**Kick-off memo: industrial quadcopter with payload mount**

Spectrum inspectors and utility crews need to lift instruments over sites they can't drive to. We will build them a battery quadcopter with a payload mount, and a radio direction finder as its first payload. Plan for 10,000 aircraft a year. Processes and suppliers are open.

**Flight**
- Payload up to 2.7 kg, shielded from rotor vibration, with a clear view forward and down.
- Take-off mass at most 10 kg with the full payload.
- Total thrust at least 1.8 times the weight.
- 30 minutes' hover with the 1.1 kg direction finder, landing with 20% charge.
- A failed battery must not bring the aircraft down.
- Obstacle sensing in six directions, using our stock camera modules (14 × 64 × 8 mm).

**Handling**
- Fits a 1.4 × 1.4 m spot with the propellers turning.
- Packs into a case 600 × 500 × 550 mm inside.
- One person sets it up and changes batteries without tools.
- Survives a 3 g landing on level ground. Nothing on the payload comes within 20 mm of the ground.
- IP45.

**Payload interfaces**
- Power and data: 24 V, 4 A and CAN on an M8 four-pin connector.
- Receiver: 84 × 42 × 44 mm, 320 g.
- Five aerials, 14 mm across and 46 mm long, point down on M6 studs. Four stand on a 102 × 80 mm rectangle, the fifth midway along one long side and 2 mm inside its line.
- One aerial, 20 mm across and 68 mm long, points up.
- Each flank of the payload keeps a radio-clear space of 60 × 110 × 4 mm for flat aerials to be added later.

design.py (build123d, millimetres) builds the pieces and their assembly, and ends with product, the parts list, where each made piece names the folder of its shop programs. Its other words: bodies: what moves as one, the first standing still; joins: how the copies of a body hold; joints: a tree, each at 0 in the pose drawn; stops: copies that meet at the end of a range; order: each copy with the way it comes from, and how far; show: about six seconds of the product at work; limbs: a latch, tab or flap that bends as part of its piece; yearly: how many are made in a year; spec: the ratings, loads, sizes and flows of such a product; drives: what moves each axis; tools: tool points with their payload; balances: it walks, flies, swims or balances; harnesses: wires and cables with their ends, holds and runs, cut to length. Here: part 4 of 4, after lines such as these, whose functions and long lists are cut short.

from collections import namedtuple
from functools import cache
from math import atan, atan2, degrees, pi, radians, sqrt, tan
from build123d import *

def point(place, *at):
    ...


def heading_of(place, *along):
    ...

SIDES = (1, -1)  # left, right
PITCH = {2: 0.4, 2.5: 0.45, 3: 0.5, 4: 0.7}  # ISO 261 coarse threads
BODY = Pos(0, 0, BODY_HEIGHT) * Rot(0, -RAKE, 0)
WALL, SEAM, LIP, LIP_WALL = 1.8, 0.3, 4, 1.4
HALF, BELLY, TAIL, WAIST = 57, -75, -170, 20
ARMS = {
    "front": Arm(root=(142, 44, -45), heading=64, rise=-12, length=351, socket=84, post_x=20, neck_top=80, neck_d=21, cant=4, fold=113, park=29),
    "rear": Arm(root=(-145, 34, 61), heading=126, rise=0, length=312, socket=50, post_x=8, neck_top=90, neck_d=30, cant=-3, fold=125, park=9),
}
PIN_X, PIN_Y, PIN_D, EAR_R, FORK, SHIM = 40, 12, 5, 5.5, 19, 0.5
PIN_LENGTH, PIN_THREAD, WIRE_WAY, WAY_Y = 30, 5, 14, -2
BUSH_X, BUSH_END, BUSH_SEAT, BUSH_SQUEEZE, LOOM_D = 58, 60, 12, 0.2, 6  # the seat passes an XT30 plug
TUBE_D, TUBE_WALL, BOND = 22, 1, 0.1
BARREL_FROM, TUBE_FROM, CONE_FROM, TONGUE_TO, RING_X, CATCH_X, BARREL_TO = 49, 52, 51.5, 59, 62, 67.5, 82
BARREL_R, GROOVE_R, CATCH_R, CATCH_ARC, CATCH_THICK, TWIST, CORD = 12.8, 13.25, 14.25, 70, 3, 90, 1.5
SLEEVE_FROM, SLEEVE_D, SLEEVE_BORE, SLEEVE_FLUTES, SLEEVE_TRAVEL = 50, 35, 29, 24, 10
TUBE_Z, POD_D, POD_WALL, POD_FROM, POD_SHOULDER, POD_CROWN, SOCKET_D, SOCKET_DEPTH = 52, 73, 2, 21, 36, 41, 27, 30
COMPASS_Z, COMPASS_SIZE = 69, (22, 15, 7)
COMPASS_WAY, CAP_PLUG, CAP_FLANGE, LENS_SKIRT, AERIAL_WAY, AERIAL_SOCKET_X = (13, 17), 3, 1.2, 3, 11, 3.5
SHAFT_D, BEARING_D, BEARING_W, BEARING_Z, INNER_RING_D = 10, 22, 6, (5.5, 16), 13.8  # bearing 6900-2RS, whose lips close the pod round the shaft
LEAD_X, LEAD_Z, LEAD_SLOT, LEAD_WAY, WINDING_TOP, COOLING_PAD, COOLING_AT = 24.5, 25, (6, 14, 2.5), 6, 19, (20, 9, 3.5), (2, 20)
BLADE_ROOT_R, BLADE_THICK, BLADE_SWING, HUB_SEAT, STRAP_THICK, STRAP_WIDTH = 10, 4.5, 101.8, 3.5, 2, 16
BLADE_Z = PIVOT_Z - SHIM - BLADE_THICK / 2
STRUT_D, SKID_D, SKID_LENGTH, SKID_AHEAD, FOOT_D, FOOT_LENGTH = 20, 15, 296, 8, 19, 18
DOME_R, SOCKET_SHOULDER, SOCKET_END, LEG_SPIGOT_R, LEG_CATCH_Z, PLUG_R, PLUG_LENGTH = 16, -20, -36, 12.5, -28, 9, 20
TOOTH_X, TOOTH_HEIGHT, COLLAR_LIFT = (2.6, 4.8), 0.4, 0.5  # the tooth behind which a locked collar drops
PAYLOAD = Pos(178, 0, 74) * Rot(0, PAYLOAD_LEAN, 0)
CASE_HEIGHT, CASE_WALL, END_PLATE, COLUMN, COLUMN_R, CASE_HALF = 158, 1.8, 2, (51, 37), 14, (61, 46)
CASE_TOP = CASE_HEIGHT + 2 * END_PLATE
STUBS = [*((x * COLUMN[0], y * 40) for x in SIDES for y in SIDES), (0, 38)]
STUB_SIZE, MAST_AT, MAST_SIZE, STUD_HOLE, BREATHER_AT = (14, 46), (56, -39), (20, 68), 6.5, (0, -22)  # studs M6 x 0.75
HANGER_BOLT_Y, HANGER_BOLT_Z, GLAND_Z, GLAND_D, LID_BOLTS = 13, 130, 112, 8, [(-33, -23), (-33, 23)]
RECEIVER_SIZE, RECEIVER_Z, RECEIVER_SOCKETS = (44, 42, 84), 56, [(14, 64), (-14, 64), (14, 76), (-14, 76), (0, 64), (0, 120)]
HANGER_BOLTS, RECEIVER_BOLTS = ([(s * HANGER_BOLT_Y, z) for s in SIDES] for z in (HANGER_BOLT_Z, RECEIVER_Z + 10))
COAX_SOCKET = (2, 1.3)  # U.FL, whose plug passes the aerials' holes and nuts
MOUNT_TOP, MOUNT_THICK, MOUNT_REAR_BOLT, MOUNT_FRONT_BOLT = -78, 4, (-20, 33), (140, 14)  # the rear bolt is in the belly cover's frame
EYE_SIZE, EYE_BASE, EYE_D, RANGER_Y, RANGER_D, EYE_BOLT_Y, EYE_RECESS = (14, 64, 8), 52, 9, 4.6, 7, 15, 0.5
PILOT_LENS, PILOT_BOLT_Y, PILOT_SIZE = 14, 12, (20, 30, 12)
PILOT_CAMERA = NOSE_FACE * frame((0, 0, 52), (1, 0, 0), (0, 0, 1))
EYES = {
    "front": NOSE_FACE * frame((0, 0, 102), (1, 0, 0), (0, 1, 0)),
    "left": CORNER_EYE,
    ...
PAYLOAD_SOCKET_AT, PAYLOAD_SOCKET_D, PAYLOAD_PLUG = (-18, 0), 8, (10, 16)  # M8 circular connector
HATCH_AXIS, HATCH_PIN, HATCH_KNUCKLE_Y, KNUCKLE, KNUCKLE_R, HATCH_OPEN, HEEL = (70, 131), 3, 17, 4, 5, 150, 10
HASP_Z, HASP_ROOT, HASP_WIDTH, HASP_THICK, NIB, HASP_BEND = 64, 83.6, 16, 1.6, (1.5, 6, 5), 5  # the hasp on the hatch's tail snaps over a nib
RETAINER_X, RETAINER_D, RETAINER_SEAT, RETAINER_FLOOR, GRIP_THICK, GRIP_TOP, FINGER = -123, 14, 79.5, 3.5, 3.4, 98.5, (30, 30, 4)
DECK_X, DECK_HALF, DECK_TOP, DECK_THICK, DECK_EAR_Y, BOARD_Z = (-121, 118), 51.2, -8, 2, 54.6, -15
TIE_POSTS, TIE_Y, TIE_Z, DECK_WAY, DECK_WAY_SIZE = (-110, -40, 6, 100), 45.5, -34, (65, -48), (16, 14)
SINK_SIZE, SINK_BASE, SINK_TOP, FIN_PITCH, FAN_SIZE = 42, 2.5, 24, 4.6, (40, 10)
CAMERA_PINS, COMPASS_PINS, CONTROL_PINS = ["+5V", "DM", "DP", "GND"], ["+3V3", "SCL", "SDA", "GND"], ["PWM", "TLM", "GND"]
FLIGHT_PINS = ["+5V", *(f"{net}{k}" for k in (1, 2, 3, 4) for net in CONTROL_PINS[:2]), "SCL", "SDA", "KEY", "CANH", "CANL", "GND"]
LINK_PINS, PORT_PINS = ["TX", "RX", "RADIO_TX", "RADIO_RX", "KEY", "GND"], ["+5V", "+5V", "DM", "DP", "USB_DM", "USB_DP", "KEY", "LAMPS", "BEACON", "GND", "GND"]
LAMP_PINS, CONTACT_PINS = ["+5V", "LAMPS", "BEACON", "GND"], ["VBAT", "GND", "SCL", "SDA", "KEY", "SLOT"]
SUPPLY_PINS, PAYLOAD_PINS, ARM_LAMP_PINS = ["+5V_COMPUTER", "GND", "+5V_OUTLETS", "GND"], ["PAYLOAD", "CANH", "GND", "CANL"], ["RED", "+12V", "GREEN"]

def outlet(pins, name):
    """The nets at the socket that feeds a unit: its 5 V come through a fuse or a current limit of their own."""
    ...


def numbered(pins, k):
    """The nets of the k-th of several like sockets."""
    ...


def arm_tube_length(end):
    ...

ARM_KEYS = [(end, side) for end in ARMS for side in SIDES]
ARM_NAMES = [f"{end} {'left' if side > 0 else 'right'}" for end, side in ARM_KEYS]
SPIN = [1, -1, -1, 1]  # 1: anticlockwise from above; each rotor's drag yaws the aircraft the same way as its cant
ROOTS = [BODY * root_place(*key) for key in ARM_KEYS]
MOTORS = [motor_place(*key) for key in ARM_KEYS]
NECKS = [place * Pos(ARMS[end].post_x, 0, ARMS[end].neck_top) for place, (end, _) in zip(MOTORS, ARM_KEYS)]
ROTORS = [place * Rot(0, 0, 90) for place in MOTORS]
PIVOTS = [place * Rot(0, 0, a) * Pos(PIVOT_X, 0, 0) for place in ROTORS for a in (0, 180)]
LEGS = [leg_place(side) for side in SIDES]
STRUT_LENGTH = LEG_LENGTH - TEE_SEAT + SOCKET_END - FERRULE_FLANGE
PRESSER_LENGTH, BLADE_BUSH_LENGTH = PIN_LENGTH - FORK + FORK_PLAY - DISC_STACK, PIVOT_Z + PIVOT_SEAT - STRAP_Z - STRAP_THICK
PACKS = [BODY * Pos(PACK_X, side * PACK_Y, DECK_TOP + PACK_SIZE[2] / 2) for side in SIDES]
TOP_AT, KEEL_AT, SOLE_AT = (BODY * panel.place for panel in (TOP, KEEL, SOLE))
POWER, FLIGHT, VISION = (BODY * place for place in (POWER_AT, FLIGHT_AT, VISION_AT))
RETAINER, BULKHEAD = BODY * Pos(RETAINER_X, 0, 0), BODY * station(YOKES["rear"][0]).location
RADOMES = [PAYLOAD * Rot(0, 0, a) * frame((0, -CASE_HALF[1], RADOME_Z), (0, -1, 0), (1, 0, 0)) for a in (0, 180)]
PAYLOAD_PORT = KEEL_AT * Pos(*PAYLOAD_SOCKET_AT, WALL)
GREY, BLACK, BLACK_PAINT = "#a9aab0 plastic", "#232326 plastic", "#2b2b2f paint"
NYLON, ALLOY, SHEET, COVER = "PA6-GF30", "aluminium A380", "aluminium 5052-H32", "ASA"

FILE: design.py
MADE = {
    (ALLOY, "aluminium"): ["Deck", "Rear yoke", "Leg beam", "Heat sink"],
    (ALLOY, BLACK_PAINT): ["Front yoke", "Arm fitting", "Motor base", "Bell", "Propeller hub", "Mount frame"],
    (ALLOY, "#4c4d53 paint"): ["Hinge root"],
    (NYLON, GREY): ["Left shell", "Right shell", "Left leg socket", "Right leg socket"],
    (NYLON, "#85868d plastic"): ["Left leg collar", "Right leg collar"],
    (NYLON, BLACK): ["Lock sleeve", "Sleeve stop", "Front pod", "Rear pod", "CW blade", "CCW blade", "Strut ferrule", "Skid tee", "Battery retainer", "Compass cap"],
    (COVER, GREY): ["Hatch", "Nose cover", "Left bay", "Right bay", "Top panel"],
    (COVER, "#4c4d53 plastic"): ["Belly cover"],
    (COVER, "#38383d plastic"): ["Sensor panel", "Front post", "Rear post"],
    (COVER, "white plastic"): ["Side radome"],
    ("PC-ABS V0", "#38383d plastic"): ["Pack top", "Pack bottom"],
    ("PC", "#c9ccd2 plastic"): ["Arm lens", "Beacon dome"],
    ("PC", "clear"): ["Lamp lens"],
    ("silicone", "grey rubber"): ["Power key"],
    ("silicone", "clear"): ["Pack keypad"],
    ("rubber EPDM", "black rubber"): ["Port plug", "Skid foot", "Cable bush", "Top seal"],
    ("stainless steel 420", "stainless steel"): ["Motor shaft"],
    ("foam", "black rubber"): ["Contact gasket", "Cell pad"],  # closed-cell EPDM
    ("fabric", "black"): ["Louvre mesh", "Vent mesh", "Scoop mesh"],  # water-repellent polyester mesh
    ("aluminium 6063-T6", "aluminium"): ["Payload case"],
    (SHEET, "aluminium"): ["Case floor", "Case lid", "Bulkhead"],
    (SHEET, BLACK_PAINT): ["Hub strap", "Front hanger", "Rear hanger"],
    ("stainless steel 304", "stainless steel"): ["Mount stay"],
    ("FR4", "green"): ["Power board", "Flight board", "Vision board", "Port board", "Lamp board", "Pack board", "Driver board", "Arm lamp board"],
}


def thread(d, start, end, male=False, pitch=None):
    return {"male": male, "d": d, "pitch": pitch or PITCH[d], "from": list(start), "to": list(end)}


def unit(name, material, finish, grams, *threads, **words):
    return {"bought": name, "material": material, "finish": finish, "grams": grams, **({"threads": list(threads)} if threads else {}), **words}


def carbon_tube(d, length):
    grams = round(pi * (d - TUBE_WALL) * TUBE_WALL * length * 1.55e-3)
    return unit(f"roll-wrapped carbon fibre tube {d} x {d - 2 * TUBE_WALL} x {length}", "carbon fibre", "#1d1d20 plastic", grams)


def pivot(length, grams):
    return unit(f"hardened low-head shoulder screw 5 x {length:g}, M4{LOCKED}", "stainless steel 420", "stainless steel", grams, thread(4, (0, 0, 0), (0, 0, -PIN_THREAD), True))


def wave_washer(size, free, newtons):  # drawn flat, as high as it is fitted
    return unit(f"wave spring washer {size}, {free} free, {newtons} N", "stainless spring steel 301", "stainless steel", 0.1)


def camera(name, bolt_y, grams):
    return unit(name, "aluminium", "#101014 plastic", grams, *(thread(2, (0, s * bolt_y, -WALL), (0, s * bolt_y, -WALL - 5.5)) for s in SIDES))


MOTOR, BEARING, FAN = "frameless brushless outrunner motor 6009, 130 KV, 24 slots, 28 poles, 53 V 750 W", "BEARING 6900", "axial fan 40 x 40 x 10, 5 V 1 W, 11 m3/h"
STUD = thread(6, (0, 0, 0), (0, 0, -7), True, 0.75)
LOCKED = " with locking patch"  # DIN 267-27; it also seals the thread
SCREWS = {
    "ISO7380 M3x6": ["Board screw", "Sink screw", "Stay screw", "Bulkhead screw"], "ISO7380 M3x8": ["Deck screw", "Hub screw", "Receiver screw"],
    "ISO7380 M3x10": ["Pod screw", "Hanger screw"], "ISO7380 M3x12": ["Root screw", "Socket screw"], "ISO7380 M3x16": ["Fan screw", "Front mount screw"],
    "ISO7380 M3x20": ["Yoke screw"], "ISO7380 M4x6": ["Damper screw"], "ISO7380 M4x16": ["Blade screw"], "ISO4762 M2x6": ["Module screw"],
    "TAPPING 2.2x6.5": ["Nose screw", "Bay screw", "Post screw"], "TAPPING 2.2x9.5": ["Panel screw"], "TAPPING 2.9x9.5": ["Case screw"],
    "TAPPING 2.9x13": ["Radome screw"], "TAPPING 2.9x16": ["Rear mount screw"],
}
PIECES = {
    **{name: {"folder": name.lower().replace(" ", "_"), "material": material, "finish": finish} for (material, finish), names in MADE.items() for name in names},
    **{name: {"bought": size + LOCKED * size.startswith("ISO"), "material": "stainless steel 304", "finish": "blackened steel"} for size, names in SCREWS.items() for name in names},
    "Hatch pin": unit("grooved pin 3 x 12, round head, ISO 8746", "stainless steel 303", "stainless steel", 0.8),
    "Shaft clip": {"bought": "DIN6799 8"},
    **{name: {"bought": "ISO2338 3x4", "material": "stainless steel 303"} for name in ("Arm dowel", "Leg dowel")},
    "Hanger nut": {"bought": "ISO10511 M3"},
    "Aerial nut": {"bought": "ISO4035 M6x0.75"},
    "Socket nut": {"bought": "ISO4035 M8x1"},
    "Bearing outer ring": {"bought": BEARING},
    "Bearing inner ring": {"bought": BEARING},
    "Hinge pin": pivot(PIN_LENGTH, 6.2),
    "Blade bush": unit("hardened and ground spacer bush 4 x 8 x 8", "stainless steel 420", "stainless steel", 2.3),
    "Retainer screw": pivot(4, 2.3),
    "Blade spring": wave_washer("8.2 x 12 x 0.2", 1.3, 25),
    "Retainer spring": wave_washer("5.2 x 9 x 0.2", 1.2, 25),
    "Hinge shim": unit("phenolic friction washer 5 x 10 x 0.5", "phenolic laminate", BLACK, 0.05),
    "Hinge presser": unit(f"ground spacer bush 5 x 7 x {PRESSER_LENGTH:g}", "stainless steel 303", "stainless steel", 1.1),
    "Hinge spring": unit("disc spring stack, two nests of three DIN 2093 A 10, 3.5 free, 1000 N", "stainless spring steel 301", "stainless steel", 1.3),
    "Blade washer": unit("PTFE washer 8 x 14 x 0.5", "PTFE", "white plastic", 0.1),
    "Shaft spring": wave_washer("10.2 x 13.5 x 0.2", 1.3, 25),
    "Grommet": unit("sleeve grommet for a 14 mm hole", "rubber EPDM", "black rubber", 0.5),
    "Lead grommet": unit("sleeve grommet for a 6 mm hole", "silicone", "black rubber", 0.1),  # it seals on the sleeve of the three leads
    "Pod seal": {"bought": "ORING 66x1.5", "material": "silicone"},
    "Friction ring": {"bought": "ORING 26.5x1.5", "material": "rubber EPDM"},
    "Collar ring": {"bought": "ORING 20x2.5", "material": "rubber EPDM"},
    "Front tube": carbon_tube(TUBE_D, arm_tube_length("front")),
    "Rear tube": carbon_tube(TUBE_D, arm_tube_length("rear")),
    "Strut": carbon_tube(STRUT_D, STRUT_LENGTH),
    "Skid": carbon_tube(SKID_D, SKID_LENGTH),
    "Stator": unit(MOTOR, "electrical steel M270-35A", "steel", 68),
    "Winding": unit(MOTOR, "copper", "copper", 38),
    "Magnet ring": unit(MOTOR, "NdFeB on steel", "nickel", 42),
    "Fan frame": unit(FAN, "PBT-GF30", "black plastic", 10),
    "Fan rotor": unit(FAN, "PBT-GF30", "dark grey plastic", 7),
    "Cell stack": unit("stack of 12 lithium polymer pouch cells in series, 46.2 V, 5.935 Ah, 274 Wh", "lithium polymer", "aluminium", 1180),
    "Battery socket": unit("blade battery connector, socket, 6 ways, 60 V 40 A", "PBT-GF30 V0 and copper", "black plastic", 7),
    "Battery header": unit("blade battery connector, header, 6 ways, 60 V 40 A", "copper in PBT-GF30 V0", "gold", 6),
    "Processor": unit("solder-down vision system-on-module 38 x 23, with its memory, flash, clock and regulators, 5 V 5 W", "FR4 under a steel can", "nickel", 6),
    "Radio module": unit("solder-down video and control link module 38 x 23, 2.4 and 5.8 GHz, two aerials, USB and UART, 5 V 4 W", "FR4 under a steel can", "nickel", 6),
    "Thermal pad": unit("thermal pad 20 x 20 x 2.5", "silicone", "blue rubber", 2.5),
    "Driver thermal pad": unit("thermal pad 20 x 9 x 3.5", "silicone", "blue rubber", 1.6),
    "Isolator": unit("rubber standoff 7 x 6, M3 stud and tapped hole", "rubber NR", "blue rubber", 0.9, thread(3, (0, 0, 0), (0, 0, -5), True), thread(3, (0, 0, 6), (0, 0, 1))),
    "Damper": unit("fail-safe gimbal damper 15 x 15, two M4 tapped holes", "rubber CR", "black rubber", 6, thread(4, (0, 0, 0), (0, 0, 5)), thread(4, (0, 0, 15), (0, 0, 10))),
    "Vision module": camera("stereo camera module with infrared ranger, USB, 5 V 0.6 W", EYE_BOLT_Y, 18),
    "Pilot camera": camera("camera module 960p, 145 degrees, USB, 5 V 0.6 W", PILOT_BOLT_Y, 16),
    "Compass": unit("potted compass module IST8310, I2C, 3.3 V", "PA6", BLACK, 4),
    "Front aerial": unit("dipole antenna 2.4 and 5.8 GHz with U.FL socket", "brass", "brass", 5),
    "Rear aerial": unit("GNSS helix antenna L1 and L2 with U.FL socket", "FR4 and copper", "copper", 14),
    "Stub aerial": unit("stub antenna 14 x 46, M6 stud, with coax lead and U.FL plug", "TPU over brass", BLACK, 14, STUD),
    "Mast aerial": unit("stub antenna 20 x 68, M6 stud, with coax lead and U.FL plug", "TPU over brass", BLACK, 28, STUD),
    "Breather": unit("membrane vent plug M6 x 0.75", "PA6", BLACK, 1, STUD),
    "Receiver": unit("six-channel radio receiver module with lead, CAN, 24 V 20 W", "aluminium", "aluminium", 320,
                     *(thread(3, *((CASE_WALL - CASE_HALF[0] + x, *at) for x in (0, 9))) for at in HANGER_BOLTS + RECEIVER_BOLTS)),
    "Payload socket": unit("M8 panel socket, 4 pins, 30 V 4 A, with leads", "brass", "nickel", 6, thread(8, (0, 0, 0), (0, 0, -9), True, 1), thread(8, (0, 0, 2), (0, 0, 7), True, 1)),
    "Payload plug": unit("M8 cable plug, 4 pins, 30 V 4 A", "TPU over brass", BLACK, 5, thread(8, (0, 0, 2.5), (0, 0, 7), False, 1)),
}
PIECES["Sleeve stop"]["flexible"] = True  # its ratchet's pawls are 0.8 thick


def own(k, *names, each=1):
    """The copies of those pieces that belong to the k-th of several like assemblies."""
    return [f"{name}-{k * each + n + 1}" for name in names for n in range(each)]


def one(k, name):
    return f"{name}-{k + 1}"


def first(count, *names):
    return own(0, *names, each=count)


def arm_piece(k, name):
    return one(k % 2, f"{ARM_KEYS[k][0].capitalize()} {name}")


def blades(k):
    return own(k // 2, "CCW blade" if SPIN[k] > 0 else "CW blade", each=2)


def leg_piece(k, name):
    return f"{HANDS[k].capitalize()} leg {name}-1"


def put(names, place=BODY, *along, travel=30, **words):
    return {"put": [names] if isinstance(names, str) else names, "from": heading_of(place, *(along or (0, 0, 1))), "travel": travel, **words}


def quarter_turn(place, *axis):
    return {"at": place.position, "axis": heading_of(place, *axis), "angle": TWIST}


def built(name, steps, place, *along, travel=60):
    return [{"group": name, "steps": steps}, put("@" + name, place, *along, travel=travel)]


def joint(name, kind, on, place, at=(0, 0, 0), axis=(0, 0, 1), **words):
    return {"name": name, "type": kind, "on": on, "moves": name, "at": point(place, *at), "axis": heading_of(place, *axis), **words}


HANDS = ("left", "right")
bodies = {"fuselage": [], "hatch": ["Hatch-1"], "retainer": ["Battery retainer-1"], "fan": ["Fan rotor-1"]}
joins = [
    ["Processor-1", "Vision board-1", "solder"], ["Radio module-1", "Vision board-1", "solder"], ["Top seal-1", "Top panel-1", "glue"],
    ["Thermal pad-1", "Heat sink-1", "glue"], ["Thermal pad-2", "Radio module-1", "glue"],  # thermal pads stick by their tacky face
    ["Louvre mesh-1", "Left bay-1", "glue"], ["Louvre mesh-2", "Right bay-1", "glue"], ["Vent mesh-1", "Belly cover-1", "glue"], ["Scoop mesh-1", "Sensor panel-1", "glue"],
    *([name, "Deck-1", "glue"] for name in first(2, "Contact gasket")),
    *([name, "Top panel-1", "glue"] for name in (*first(2, "Lamp lens"), "Beacon dome-1")),
    *([one(k, "Lamp lens"), "Sensor panel-1", "glue"] for k in (2, 3, 4)),
    *([name, "Top panel-1", "press"] for name in first(2, "Hatch pin")),
    *([name, "Top panel-1", "snap"] for name in ("Power key-1", "Port plug-1")),
]
joints = [
    joint("retainer", "hinge", "fuselage", RETAINER, (0, 0, RETAINER_SEAT), holds_by=["Retainer spring-1", "Battery retainer-1"], range=[0, TWIST], after={"hatch": HATCH_OPEN}),
    joint("hatch", "hinge", "fuselage", BODY, (HATCH_AXIS[0], 0, HATCH_AXIS[1]), (0, 1, 0), range=[0, HATCH_OPEN], after={"hasp": HASP_BEND}, holds_by="hand"),
    joint("fan", "hinge", "fuselage", VISION, (0, 0, SINK_TOP + 4)),
]
drives, arm_steps, socket_steps, leg_steps, pack_steps, propeller_steps = [], [], [], [], [], []
spun, stowed, unlocked, released, folded = {}, {}, {}, {}, {}

for k, (name, (end, side), root, motor) in enumerate(zip(ARM_NAMES, ARM_KEYS, ROOTS, MOTORS)):
    arm, sleeve, rotor = f"{name} arm", f"{name} sleeve", f"{name} rotor"
    tube_k, pod_k, post_k, aerial_k = (arm_piece(k, piece) for piece in ("tube", "pod", "post", "aerial"))
    base, bell, shaft = own(k, "Motor base", "Bell", "Motor shaft")
    outer, inner = own(k, "Bearing outer ring", each=2), own(k, "Bearing inner ring", each=2)
    compasses, cooling, dowels = own(k, "Compass", "Compass cap") * (end == "front"), own(k, "Driver thermal pad", each=2), own(k, "Arm dowel", each=2)
    fitting, lens, lamp = own(k, "Arm fitting", "Arm lens", "Arm lamp board")
    bodies[arm] = [tube_k, pod_k, post_k, aerial_k, base, *outer, *compasses, *own(k, "Pod screw", each=4), *cooling, *dowels, fitting, lens, lamp,
                   *own(k, "Friction ring", "Sleeve stop", "Cable bush", "Driver board", "Stator", "Winding", "Pod seal", "Lead grommet")]
    bodies[sleeve] = own(k, "Lock sleeve")
    bodies[rotor] = [bell, shaft, *inner, *own(k, "Magnet ring", "Shaft spring", "Shaft clip", "Propeller hub", "Hub strap"),
                     *own(k, "Hub screw", "Blade bush", "Blade spring", "Blade screw", each=2), *own(k, "Blade washer", each=4)]
    joins += [*([piece, fitting, "glue"] for piece in (tube_k, dowels[0], one(k, "Sleeve stop"))), [lamp, lens, "glue"],
              *([piece, pod_k, "glue"] for piece in (tube_k, dowels[1], post_k, aerial_k, lens, *compasses)),
              [one(k, "Stator"), base, "glue"], [one(k, "Magnet ring"), bell, "glue"], [shaft, bell, "press"],
              *([race, base, "press"] for race in outer), *([piece, base, "glue"] for piece in cooling), [one(k, "Lead grommet"), base, "press"],
              *([race, shaft, "press"] for race in inner),  # a push fit, along which the wave washer preloads them
              [one(k, "Cable bush"), fitting, "press"], [one(k, "Grommet"), f"{end.capitalize()} yoke-1", "press"]]
    stow = {f"{name} blade {n + 1}": s * 88 for n, s in enumerate(SIDES)}
    joints += [
        joint(arm, "hinge", "fuselage", root, (PIN_X, PIN_Y, 0), range=[0, ARMS[end].fold], holds_by=[one(2 * k, "Hinge shim"), fitting],
              after={f"{sleeve}.turn": TWIST, f"{sleeve}.slide": SLEEVE_TRAVEL, rotor: ARMS[end].park, **stow}),
        joint(sleeve, "turn-slide", arm, root, (RING_X, 0, 0), (1, 0, 0), range={"turn": [0, TWIST], "slide": [0, SLEEVE_TRAVEL]},
              after={f"{sleeve}.turn": TWIST}, holds_by=own(k, "Friction ring", "Lock sleeve")),  # it screws itself tight on self-locking ramps, and clicks into its ratchet
        joint(rotor, "hinge", arm, motor, (0, 0, BEARING_Z[1]), (0, 0, SPIN[k])),
    ]
    for n, (hinge, blade) in enumerate(zip(stow, blades(k))):
        bodies[hinge] = [blade]
        joints.append(joint(hinge, "hinge", rotor, PIVOTS[2 * k + n], (0, 0, BLADE_Z), range=[-BLADE_SWING, BLADE_SWING], holds_by=[one(4 * k + 2 * n + 1, "Blade washer"), blade]))  # at rest the wave washer presses them; in flight the spin holds it straight
    stowed.update(stow)
    spun[rotor] = 8 * 360 + ARMS[end].park
    unlocked[f"{sleeve}.turn"], released[f"{sleeve}.slide"], folded[arm] = TWIST, SLEEVE_TRAVEL, ARMS[end].fold
    drives.append({"joint": rotor, "by": own(k, "Stator", "Magnet ring"), "rated": 0.65, "peak": 1.4, "speed": 30000})
    pod_steps = [put(pod_k), *built(f"{name} lamp", [put(lens), put(lamp, motor, -1, 0, 0)], motor, 1, 0, 0), *(put(piece, motor, -1, 0, 0) for piece in compasses)]
    motor_steps = [
        put(base), put(own(k, "Stator", "Winding"), motor, 0, 0, -1), put(own(k, "Lead grommet", "Pod seal"), motor),
        put([outer[0], inner[0]], motor, 0, 0, -1),  # a tube through the empty upper seat backs its inner ring while the shaft goes in
        *built(f"{name} bell", [put(bell), put(own(k, "Magnet ring"), motor), put(shaft, motor, 0, 0, -1)], motor, 0, 0, -1),
        put([outer[1], inner[1]], motor),  # pushed home by both rings at once, with base and shaft backed
        put(own(k, "Shaft spring"), motor), put(own(k, "Shaft clip"), ROTORS[k], -1, 0, 0, path=[heading_of(ROTORS[k], -9, 0, 0), heading_of(motor, 0, 0, 20)]),
        put(cooling, motor), put(own(k, "Driver board"), motor),
    ]
    arm_steps += [
        *(put(piece, root, 1, 0, 0) for piece in own(k, "Grommet", "Hinge root")), put(own(k, "Root screw", each=4), root, 1, 0, 0, travel=50),
        *built(arm, [put(tube_k), put(fitting, root, -1, 0, 0, travel=40), put(dowels[0], root), put(own(k, "Cable bush"), root, -1, 0, 0), put(own(k, "Friction ring"), root, 1, 0, 0, travel=260),
                     put(own(k, "Lock sleeve"), root, 1, 0, 0, travel=270, turn=quarter_turn(root, 1, 0, 0)),
                     put(own(k, "Sleeve stop"), root, 1, 0, 0, travel=260), *built(f"{name} pod", pod_steps, root, 1, 0, 0), put(dowels[1], motor, 0, 1, 0)], root, 1, 0, 0),
        put(own(k, "Hinge shim", each=2), root, 0, 1, 0), *(put(piece, root, travel=38) for piece in own(k, "Hinge presser", "Hinge spring", "Hinge pin")),
        put(aerial_k, motor), put(post_k, motor, travel=60),
        *built(f"{name} motor", motor_steps, motor, 0, 0, -1), put(own(k, "Pod screw", each=4), motor, travel=20),
    ]
    washers = own(k, "Blade washer", each=4)
    propeller_steps += [
        *built(f"{name} propeller", [put(pieces, motor, 0, 0, -1) for pieces in (
            own(k, "Propeller hub"), own(k, "Blade bush", each=2), washers[::2], blades(k), washers[1::2], own(k, "Blade spring", each=2), own(k, "Hub strap"),
            own(k, "Blade screw", each=2))], motor, 0, 0, -1),
        put(own(k, "Hub screw", each=2), motor, 0, 0, -1),
    ]

for k, (hand, side, place) in enumerate(zip(HANDS, SIDES, LEGS)):
    leg, collar, pack = f"{hand} leg", f"{hand} collar", f"{hand} battery"
    ferrule, strut, tee, skid = own(k, "Strut ferrule", "Strut", "Skid tee", "Skid")
    feet, dowels = own(k, "Skid foot", each=2), own(k, "Leg dowel", each=3)
    bodies[pack] = own(k, "Pack bottom", "Pack top", "Cell stack", "Pack board", "Battery socket", "Pack keypad") + own(k, "Cell pad", each=2)
    bottom, top, cells, board, socket, keypad, *pads = bodies[pack]
    bodies[leg], bodies[collar] = [ferrule, strut, tee, skid, *feet, *dowels, one(k, "Collar ring")], [leg_piece(k, "collar")]
    joins += [[ferrule, strut, "glue"], [strut, tee, "glue"], [skid, tee, "glue"], *([foot, skid, "press"] for foot in feet),
              *([dowel, piece, "glue"] for dowel, piece in zip(dowels, (ferrule, tee, tee))), *([piece, cells, "glue"] for piece in pads),
              [top, bottom, "weld"], *([piece, bottom, "glue"] for piece in (cells, socket)),
              [cells, board, "solder"], [socket, board, "solder"], [one(k, "Battery header"), "Power board-1", "solder"]]
    joints += [
        joint(leg, "slide", "fuselage", place, (0, 0, SOCKET_END), (0, 0, -1), range=[0, PLUG_LENGTH + 5], after={f"{collar}.turn": TWIST}, comes_out=True, lifted=True,
              holds_by=[leg_piece(k, "collar"), leg_piece(k, "socket")]),
        joint(collar, "turn-slide", leg, place, (0, 0, SOCKET_END), (0, 0, side), range={"turn": [0, TWIST], "slide": sorted([0, side * COLLAR_LIFT])},
              after={f"{collar}.slide": side * COLLAR_LIFT}, holds_by=[one(k, "Collar ring"), leg_piece(k, "collar")]),
        joint(pack, "slide", "fuselage", PACKS[k], range=[0, 130], after={"hatch": HATCH_OPEN, "retainer": TWIST}, comes_out=True, holds_by="hand"),  # seated, it lies under the retainer's finger; freed, it is lifted out by its handle
    ]
    socket_steps.append([put(leg_piece(k, "socket"), BODY, 0, side, 0), put(own(k, "Socket screw", each=4), BODY, 0, side, 0)])
    leg_steps += [
        *built(f"{hand} strut", [put(strut), put(ferrule, place), put(dowels[0], place, 0, 1, 0), put(one(k, "Collar ring"), place, 0, 0, -1, travel=210)], place, 0, 0, -1),
        put(leg_piece(k, "collar"), place, 0, 0, -1, travel=230, turn=quarter_turn(place, 0, 0, side)),
        *built(f"{hand} skid", [put(tee), put(skid, place, 1, 0, 0, travel=180), *(put(foot, place, s, 0, 0) for foot, s in zip(feet, SIDES))], place, 0, 0, -1),
        put(dowels[1:], place, 0, 1, 0),
    ]
    pack_steps += built(pack, [
        put(bottom), put(keypad), *built(f"{hand} cells", [
            put(cells), put(board, BODY, 1, 0, 0), put(socket, BODY, 1, 0, 0), *(put(piece, BODY, 0, s, 0) for piece, s in zip(pads, SIDES))], BODY), put(top, travel=60)], BODY, travel=140)


def module_steps(name, **words):
    k, place = list(EYES).index(name), BODY * EYES[name]
    return [put(one(k, "Vision module"), place, 0, 0, -1, travel=15, **words), put(own(k, "Module screw", each=2), place)]


def both_sides(names):
    return [put(names[k::2], BODY, 0, side, 0) for k, side in enumerate(SIDES)]


DOWN, deck_screws = (BODY, 0, 0, -1), both_sides(first(4, "Deck screw"))
panel_screw, post_screw, aerial_nut = first(18, "Panel screw"), first(5, "Post screw"), first(7, "Aerial nut")
order = [
    put("Deck-1"), put(first(2, "Contact gasket")),
    *built("power unit", [put("Power board-1"), put(first(2, "Battery header"))], *DOWN),
    put(first(4, "Isolator"), *DOWN), put("Flight board-1", *DOWN),
    *built("computer", [
        put("Vision board-1"), put("Processor-1", *DOWN), put("Radio module-1"), put("Thermal pad-1", *DOWN), put("Thermal pad-2"), put("Heat sink-1", *DOWN), put(first(4, "Sink screw")),
        put(["Fan frame-1", "Fan rotor-1"], *DOWN), put(first(4, "Fan screw"), *DOWN)], *DOWN),
    put(first(12, "Board screw"), *DOWN),
    put("Front yoke-1", *DOWN), put(first(2, "Yoke screw")),
    *built("tail frame", [put("Rear yoke-1"), put("Bulkhead-1", BULKHEAD), put(first(2, "Bulkhead screw"), BULKHEAD)], BODY), put(own(1, "Bulkhead screw", each=2), BULKHEAD, 0, 0, -1),
    put("Left shell-1", BODY, 0, 1, 0, travel=70), deck_screws[0], put(first(2, "Leg beam"), BODY, 0, -1, 0, travel=70), *socket_steps[0],
    put("Right shell-1", BODY, 0, -1, 0, travel=70), deck_screws[1], *socket_steps[1],
    *arm_steps,
    *built("top", [
        put("Top panel-1"), put([*first(2, "Lamp lens"), "Beacon dome-1", "Port plug-1"], TOP_AT), put(["Power key-1", "Top seal-1"], TOP_AT, 0, 0, -1), *module_steps("top"),
        put("Port board-1", TOP_AT, 0, 0, -1), put(post_screw[:3], TOP_AT, 0, 0, -1)], TOP_AT),
    put(panel_screw[:6], TOP_AT),
    *built("nose", [
        put("Nose cover-1"), *(step for name in ("left", "right", "front") for step in module_steps(name)),
        put("Pilot camera-1", BODY * PILOT_CAMERA, 0, 0, -1), put(own(6, "Module screw", each=2), BODY * PILOT_CAMERA)], BODY, 1, 0, 0, travel=120),
    *(put(own(k, "Nose screw", each=2), BODY, 0, side, 0) for k, side in enumerate(SIDES)),
    *built("left bay", [put("Left bay-1"), put("Louvre mesh-1", BODY, 0, -1, 0)], BODY, 0, 1, 0, travel=70),
    *built("right bay", [put("Right bay-1"), put("Louvre mesh-2", BODY, 0, 1, 0)], BODY, 0, -1, 0, travel=70),
    *both_sides([*own(2, "Deck screw", each=2), *first(2, "Bay screw")]), *module_steps("rear", path=[heading_of(BODY, 25, 0, 0), heading_of(BODY, 0, 0, -70)]),
    *built("sole", [
        put("Sensor panel-1"), put("Scoop mesh-1", SOLE_AT, 0, 0, -1), put([one(k, "Lamp lens") for k in (2, 3, 4)], SOLE_AT), *module_steps("down"),
        put("Lamp board-1", SOLE_AT, 0, 0, -1), put(post_screw[3:], SOLE_AT, 0, 0, -1)], SOLE_AT),
    put(panel_screw[12:], SOLE_AT),
    *built("belly", [put("Belly cover-1"), put("Vent mesh-1", KEEL_AT, 0, 0, -1), put("Payload socket-1", KEEL_AT), put("Socket nut-1", KEEL_AT, 0, 0, -1)], KEEL_AT),
    put(panel_screw[6:12], KEEL_AT),
    *leg_steps, *pack_steps,
    put("Battery retainer-1"), put("Retainer spring-1"), put("Retainer screw-1", travel=40), put("Hatch-1", travel=70), *both_sides(first(2, "Hatch pin")),
    *built("mount", [put("Mount frame-1"), put(first(2, "Damper"), *DOWN), put(first(2, "Damper screw")), put("Rear hanger-1", *DOWN), put(own(2, "Damper screw", each=2), *DOWN)], *DOWN),
    put(first(2, "Rear mount screw", "Front mount screw"), *DOWN),
    *both_sides(first(2, "Mount stay")), *(put(own(k, "Stay screw", each=2), BODY, 0, side, 0) for k, side in enumerate(SIDES)),
    *built("payload", [
        put("Payload case-1"), put("Receiver-1", PAYLOAD, 1, 0, 0, path=[heading_of(PAYLOAD, 12, 0, 0), heading_of(PAYLOAD, 0, 0, 120)]),
        put(first(2, "Receiver screw"), PAYLOAD, -1, 0, 0),
        *built("floor", [put("Case floor-1"), put([*first(5, "Stub aerial"), "Breather-1"], PAYLOAD, 0, 0, -1), put(aerial_nut[:6], PAYLOAD)], PAYLOAD, 0, 0, -1),
        put(first(4, "Case screw"), PAYLOAD, 0, 0, -1),
        *built("lid", [
            put("Case lid-1"), put("Mast aerial-1", PAYLOAD), put(aerial_nut[6], PAYLOAD, 0, 0, -1),
            *built("hanger", [put("Front hanger-1"), put(own(1, "Damper", each=2)), put(own(3, "Damper screw", each=2), *DOWN)], PAYLOAD),
            put(first(2, "Hanger screw"), PAYLOAD), put(first(2, "Hanger nut"), PAYLOAD, 0, 0, -1)], PAYLOAD),
        put(own(1, "Case screw", each=4), PAYLOAD),
        *(put(one(k, "Side radome"), place) for k, place in enumerate(RADOMES)),
        *(put(own(k, "Radome screw", each=2), place) for k, place in enumerate(RADOMES))], PAYLOAD, 1, 0, 0, travel=150),
    put(own(1, "Damper screw", each=2)), put(own(1, "Hanger screw", each=2), PAYLOAD, -1, 0, 0), put("Payload plug-1", KEEL_AT),
    *propeller_steps,
]


# Wiring
# VBAT, 46.2 V: 18 A in hover, 24 A at 9 kg, 70 A for seconds at full thrust. Two 12S packs, each behind a 40 A fuse, a precharge path and its own switches in the
#   plus lead, feed the power board by blade connectors, and either can fly alone, as the flight board then holds the draw below 40 A; from there a 20 A fuse, two XT30 and two AWG16 lead to each driver, and three AWG20 to its motor.
#   The weaker of two packs keeps its charge switch open, so that the stronger can't feed it.
# +5 V, 5 A: converter on the power board; one 3 A fuse to processor and radio (1.8 A), another to the outlets (1.9 A): fan, lamps and seven cameras, each behind a current limit.
# +5 V, 1 A: the flight board's own converter on the power board, backed through a diode by the other.
# +12 V and +3.3 V are made on the boards that use them. The flight board commands each driver by three AWG28 and reads the front
#   compasses through them; each driver lights its arm's lamp. A coax in each arm leads to its aerial: link in front, satellites behind.
# The power key pulls both packs' KEY line to the common ground, and so switches them on and off. A pack's own key only lights its gauge.

def lead(copy, place, at, out, row=(0, 1, 0), by="lead", **words):
    return {"on": copy, "by": by, "at": point(place, *at), "out": heading_of(place, *out), "row": heading_of(place, *row), **words}


def plug(board, number, k=0, **words):
    return {"board": one(k, f"{board} board"), "ref": f"J{number}", "keyed": "a numbered flag on the lead", **words}


def hold(place, at, along, **words):
    return {"at": point(place, *at), "along": heading_of(place, *along), **words}


def tie(post, side, off, z=TIE_Z):
    """A cable tie through the eye of a post under the deck; the bundle passes so far outside the post's middle."""
    return hold(BODY, (TIE_POSTS[post], side * (TIE_Y + off), z), (1, 0, 0), tie="Deck-1")


def led(place, *corners, side=1):
    return [point(place, x, side * y, z) for x, y, z in corners]


def wires(nets, a, b, size="AWG28", amps=0.2, far_nets=None):
    colour = lambda net: "black" if net in ("GND", "FAN_RETURN") else "red" if net[0] == "+" or net in ("VBAT", "PAYLOAD") else "white"
    return [[net if net == far else f"{net}>{far}", f"{a}.{n}", f"{b}.{n}", f"{size} {colour(far)}", amps] for n, (net, far) in enumerate(zip(nets, far_nets or nets), 1)]


def jumper(name, after, a, b, via, nets, cover="twisted", holds=None, **size):
    return {"name": name, "after": after, "ends": {"a": a, "b": b}, "holds": holds or {}, "runs": [{"via": ["a", *via, "b"], "cover": cover}], "wires": wires(nets, "a", "b", **size)}


def coax(a, b):
    return {"kind": "coax", "d": COAX_D, "from": a, "to": b}


def camera_socket(copy, place, size=EYE_SIZE):
    return lead(copy, BODY * place, (0, 0, -WALL - size[2] - 1), (0, 0, -1), by="JST GH 4")


COAX_D = 1.13
harnesses = []
for k, (name, (end, side), root, motor) in enumerate(zip(ARM_NAMES, ARM_KEYS, ROOTS, MOTORS)):
    arm, title = ARMS[end], name.capitalize()
    if end == "front":
        holds = {"fork": tie(3, side, -4.2), "t1": tie(2, side, 0, TIE_Z - 2.4), "t2": tie(1, side, 0, TIE_Z - 2.4)}
        runs = [["fork", 65, *led(BODY, (86, 38, -42), (86, 30, -55), (90, 20, -47), side=side), "power"],
                ["fork", 35, *led(BODY, (88, 38, -36), (88, 31, -33), side=side), "control"],
                ["fork", 100, "t1", 48, "t2", 38, "radio"],
                {"via": ["fork", 135, *led(BODY, (113, 33, -38), (124, 22, -41), (136, 28, -42), side=side), *led(root, (0, 0, 0), (40, WAY_Y, 0)), "knee"], "cover": "braid"}]
    else:
        holds = {"fork": tie(2, side, -4), "split": tie(1, side, -4), "tail": tie(0, side, -4.2)}
        runs = [["fork", 75, *led(BODY, (28, 38, -42), (44, 29, -55), (54, 24, -47), side=side), "power"],
                ["fork", 60, *led(BODY, (46, 36, -34), side=side), "control"],
                ["split", 48, "fork"], ["split", 38, "radio"], ["tail", 72, "split"],
                {"via": ["tail", 205, *led(BODY, (-130, 34, -22), (-130, 18, 20), (-128, 12, 48), (-135, 20, 60), side=side), *led(root, (0, 0, 0), (40, WAY_Y, 0)), "knee"], "cover": "braid"}]
    harnesses += [{
        "name": f"{title} arm", "after": one(k, "Hinge pin"),
        "ends": {
            "power": plug("Power", k + 3), "control": plug("Power", k + 7),
            "radio": plug("Vision" if end == "front" else "Flight", 3 + k % 2, exit=heading_of(BODY, 0, side, 0)),
            "supply": plug("Driver", 1, k), "command": plug("Driver", 3, k),
            "aerial": lead(arm_piece(k, "aerial"), NECKS[k], (AERIAL_SOCKET_X, 0, -COAX_SOCKET[1]), (0, 0, -1), by="U.FL", exit=heading_of(motor, -1, 0, 0)),
        },
        "holds": {**holds, "knee": hold(root, (BUSH_X, 0, 0), (1, 0, 0), by=one(k, "Cable bush")), "pod": hold(motor, (-48, 0, TUBE_Z + 2), (1, 0, 0))},
        "runs": [*runs, {"via": ["knee", arm.length - BUSH_X - 28, "pod"], "cover": "braid"},
                 ["pod", 41, "supply"], ["pod", 82, "command"], ["pod", 119, *led(motor, (-14, -5, TUBE_Z + 3), (8, -5, TUBE_Z + 4)), "aerial"]],
        "wires": wires(["GND", f"ARM{k + 1}"], "power", "supply", "AWG16 silicone", 9, ["GND", "VBAT"]) + wires(numbered(CONTROL_PINS, k + 1), "control", "command", far_nets=CONTROL_PINS),
        "cables": [coax("radio", "aerial")],
    }, jumper(f"{title} phases", one(k, "Driver board"), lead(one(k, "Winding"), motor, (LEAD_X, 0, LEAD_Z), (0, 0, 1), (0, -1, 0)),
              plug("Driver", 2, k, out=heading_of(motor, 0, 0, 1)), [40 if end == "front" else 46, *led(motor, (LEAD_X, 0, 30), (LEAD_X - 5, 0, 37))], ["A", "B", "C"], None, size="AWG20 silicone", amps=10),
        jumper(f"{title} lamp", f"@{name} lamp", plug("Arm lamp", 1, k, by="solder", out=heading_of(motor, -1, 0, 0)), plug("Driver", 5, k), [80], ARM_LAMP_PINS, None, amps=0.1)]
    if end == "front":
        harnesses.append(jumper(f"{title} compass", one(k, "Hinge pin"), lead(one(k, "Compass"), motor, (CAP_PLUG + COMPASS_SIZE[0] - arm.socket, 0, COMPASS_Z), (1, 0, 0)), plug("Driver", 4, k),
                                [116, *led(motor, (-48, 2, TUBE_Z + 7), (-10, 5, TUBE_Z + 4))], COMPASS_PINS))

CAMERA_WAYS = [(110, (132, 6, 50)), (115, (126, 22, 52)), (115, (126, -22, 52)), (40, (139, 0, 88)), (135, (122, -8, 24))]
CAMERAS = [*(camera_socket(one(k, "Vision module"), place) for k, place in enumerate(EYES.values())), camera_socket("Pilot camera-1", PILOT_CAMERA, PILOT_SIZE)]
harnesses += [
    jumper("Flight lead", "Board screw-12", plug("Power", 11), plug("Flight", 1), [60, *led(BODY, (8, -8, -50))], outlet(FLIGHT_PINS, "FLIGHT"), None, far_nets=FLIGHT_PINS),
    jumper("Computer supply", "Board screw-12", plug("Power", 12), plug("Vision", 1), [90, *led(BODY, (-16, 18, -46))], SUPPLY_PINS, size="AWG22", amps=2),
    jumper("Computer link", "Board screw-12", plug("Flight", 2), plug("Vision", 2), [40, *led(BODY, (-43, 0, -42))], LINK_PINS),
    jumper("Fan lead", "Fan screw-4", plug("Vision", 9), lead("Fan frame-1", VISION, (-10, -FAN_SIZE[0] / 2, SINK_TOP + 2), (0, -1, 0), (1, 0, 0)), [30], ["+5V_FAN", "FAN_RETURN"]),
    jumper("Port lead", "Deck screw-4", plug("Vision", 5), plug("Port", 1),
           [95, *led(BODY, (-50, -24, -44), (-24, -38, -44)), "t", 100, *led(BODY, (48, -47, -27), (*DECK_WAY, DECK_TOP)), "wall", 145, *led(BODY, (84, -30, 40), (92, -8, 70))], outlet(PORT_PINS, "PORT"), far_nets=PORT_PINS,
           holds={"t": tie(2, -1, 3.2), "wall": hold(BODY, (DECK_WAY[0], WALL + 1.8 - HALF, 16), (0, 0, 1), by="tape", on="Right shell-1")}, amps=0.5),
    *(jumper(f"Nose camera lead {n}", "Panel screw-1", plug("Port", n + 1), socket, [length, *led(BODY, via)], numbered(CAMERA_PINS, n))
      for n, (socket, (length, via)) in enumerate(zip([*CAMERAS[:4], CAMERAS[6]], CAMERA_WAYS), 1)),
    jumper("Rear camera lead", "Vision module-5", plug("Vision", 6), CAMERAS[4], [70], numbered(CAMERA_PINS, 1)),
    jumper("Down camera lead", "Vision module-5", plug("Vision", 7), CAMERAS[5], [105, *led(BODY, (-118, 26, -52), (-142, 22, -50))], numbered(CAMERA_PINS, 2)),
    jumper("Lamp lead", "Vision module-5", plug("Vision", 8), plug("Lamp", 1), [95, *led(BODY, (-110, -4, -46), (-120, -26, -54))], outlet(LAMP_PINS, "LAMPS"), amps=0.4, far_nets=LAMP_PINS),
    jumper("Payload outlet", "Deck screw-4", plug("Power", 13), lead("Payload socket-1", PAYLOAD_PORT, (0, 0, -9), (0, 0, -1)),
           [115, *led(BODY, (96, 0, -58), (78, 0, -50), (66, 0, -36))], PAYLOAD_PINS, size="AWG22", amps=4),
    {"name": "Payload lead", "after": "Payload plug-1",
     "ends": {"a": lead("Payload socket-1", PAYLOAD_PORT, (0, 0, PAYLOAD_PLUG[1]), (0, 0, 1), by="M8 4", drawn="Payload plug-1"),
              "b": lead("Receiver-1", PAYLOAD, (CASE_WALL - CASE_HALF[0] - 8, 0, GLAND_Z), (-1, 0, 0))},
     "runs": [["a", 64, "b"]],
     "cables": [{"kind": "4x0.25 cable", "d": 4, "from": "a", "to": "b", "cores": [
         [net, str(n), str(n), colour, amps] for n, (net, colour, amps) in enumerate(zip(PAYLOAD_PINS, ("brown", "white", "blue", "black"), (0.9, 0.05) * 2), 1)]}]},
]
AERIAL_FEET = [*(lead(one(k, "Stub aerial"), PAYLOAD, (*at, 7), (0, 0, 1)) for k, at in enumerate(STUBS)), lead("Mast aerial-1", PAYLOAD, (*MAST_AT, CASE_TOP - 7), (0, 0, -1))]
AERIAL_WAYS = [[(46, 34, 70)], [(46, -34, 70)], [(-44, 36, 50), (4, 32, 84)], [(-44, -36, 50), (4, -32, 84)], [(34, 16, 34)], [(44, -16, 100)]]

for n, (foot, via, at) in enumerate(zip(AERIAL_FEET, AERIAL_WAYS, RECEIVER_SOCKETS), 1):
    socket = lead("Receiver-1", PAYLOAD, (CASE_WALL - CASE_HALF[0] + RECEIVER_SIZE[0] + COAX_SOCKET[1], *at), (1, 0, 0), (0, 0, 1), "U.FL",
                  exit=heading_of(PAYLOAD, 0, 1 if via[0][1] > 0 else -1, 0))
    harnesses.append({"name": f"Aerial lead {n}", "after": "Receiver-1", "ends": {"a": foot, "b": socket}, "runs": [["a", 140, *led(PAYLOAD, *via), "b"]], "cables": [coax("a", "b")]})

product = {
    "name": "Industrial quadcopter with payload mount",
    "yearly": 10000,
    "balances": True,
    "pieces": PIECES,
    "bodies": bodies,
    "joins": joins,
    "joints": joints,
    "limbs": [{"name": "hasp", "of": "Hatch-1", "box": [(TAIL - 8, -HASP_WIDTH, HASP_Z - 8), (TAIL - SEAM / 2, HASP_WIDTH, HASP_ROOT - 0.5)],
               "at": point(BODY, TAIL - SEAM - HASP_THICK / 2, 0, HASP_ROOT), "axis": (0, 1, 0), "range": [0, HASP_BEND]}],
    "stops": [{"joint": "hatch", "at": HATCH_OPEN, "between": ["Hatch-1", "Top panel-1"]}],
    "drives": drives,
    "tools": [{"on": "Mount frame-1", "at": point(BODY, MOUNT_FRONT_BOLT[0], 0, MOUNT_TOP - MOUNT_THICK), "payload_kg": 2.7}],
    "order": order,
    "harnesses": harnesses,
    "show": [
        {"light": True, "seconds": 0.3},
        {"move": {**spun, "fan": 3600}, "seconds": 4, "steady": True},
        {"move": {**stowed, **unlocked}, "seconds": 0.8},
        {"move": released, "seconds": 0.4},
        {"move": folded, "seconds": 1.8},
    ],
    "spec": {"grams": 7400, "volts": 46.2, "watts": 765, "ip": 45, "loads": [  # pods, top panel and battery contacts are sealed; the deck is a drained tray, and the other covers lap without gaskets
        {"on": "Mount frame-1", "newtons": 27, "way": (0, 0, -1), "at": point(BODY, MOUNT_FRONT_BOLT[0], 0, MOUNT_TOP)},
        *({"on": one(k, "Motor base"), "newtons": 45, "way": heading_of(MOTORS[k], 0, 0, 1), "at": point(MOTORS[k], 0, 0, POD_FROM)} for k in (0, 2))]},
}
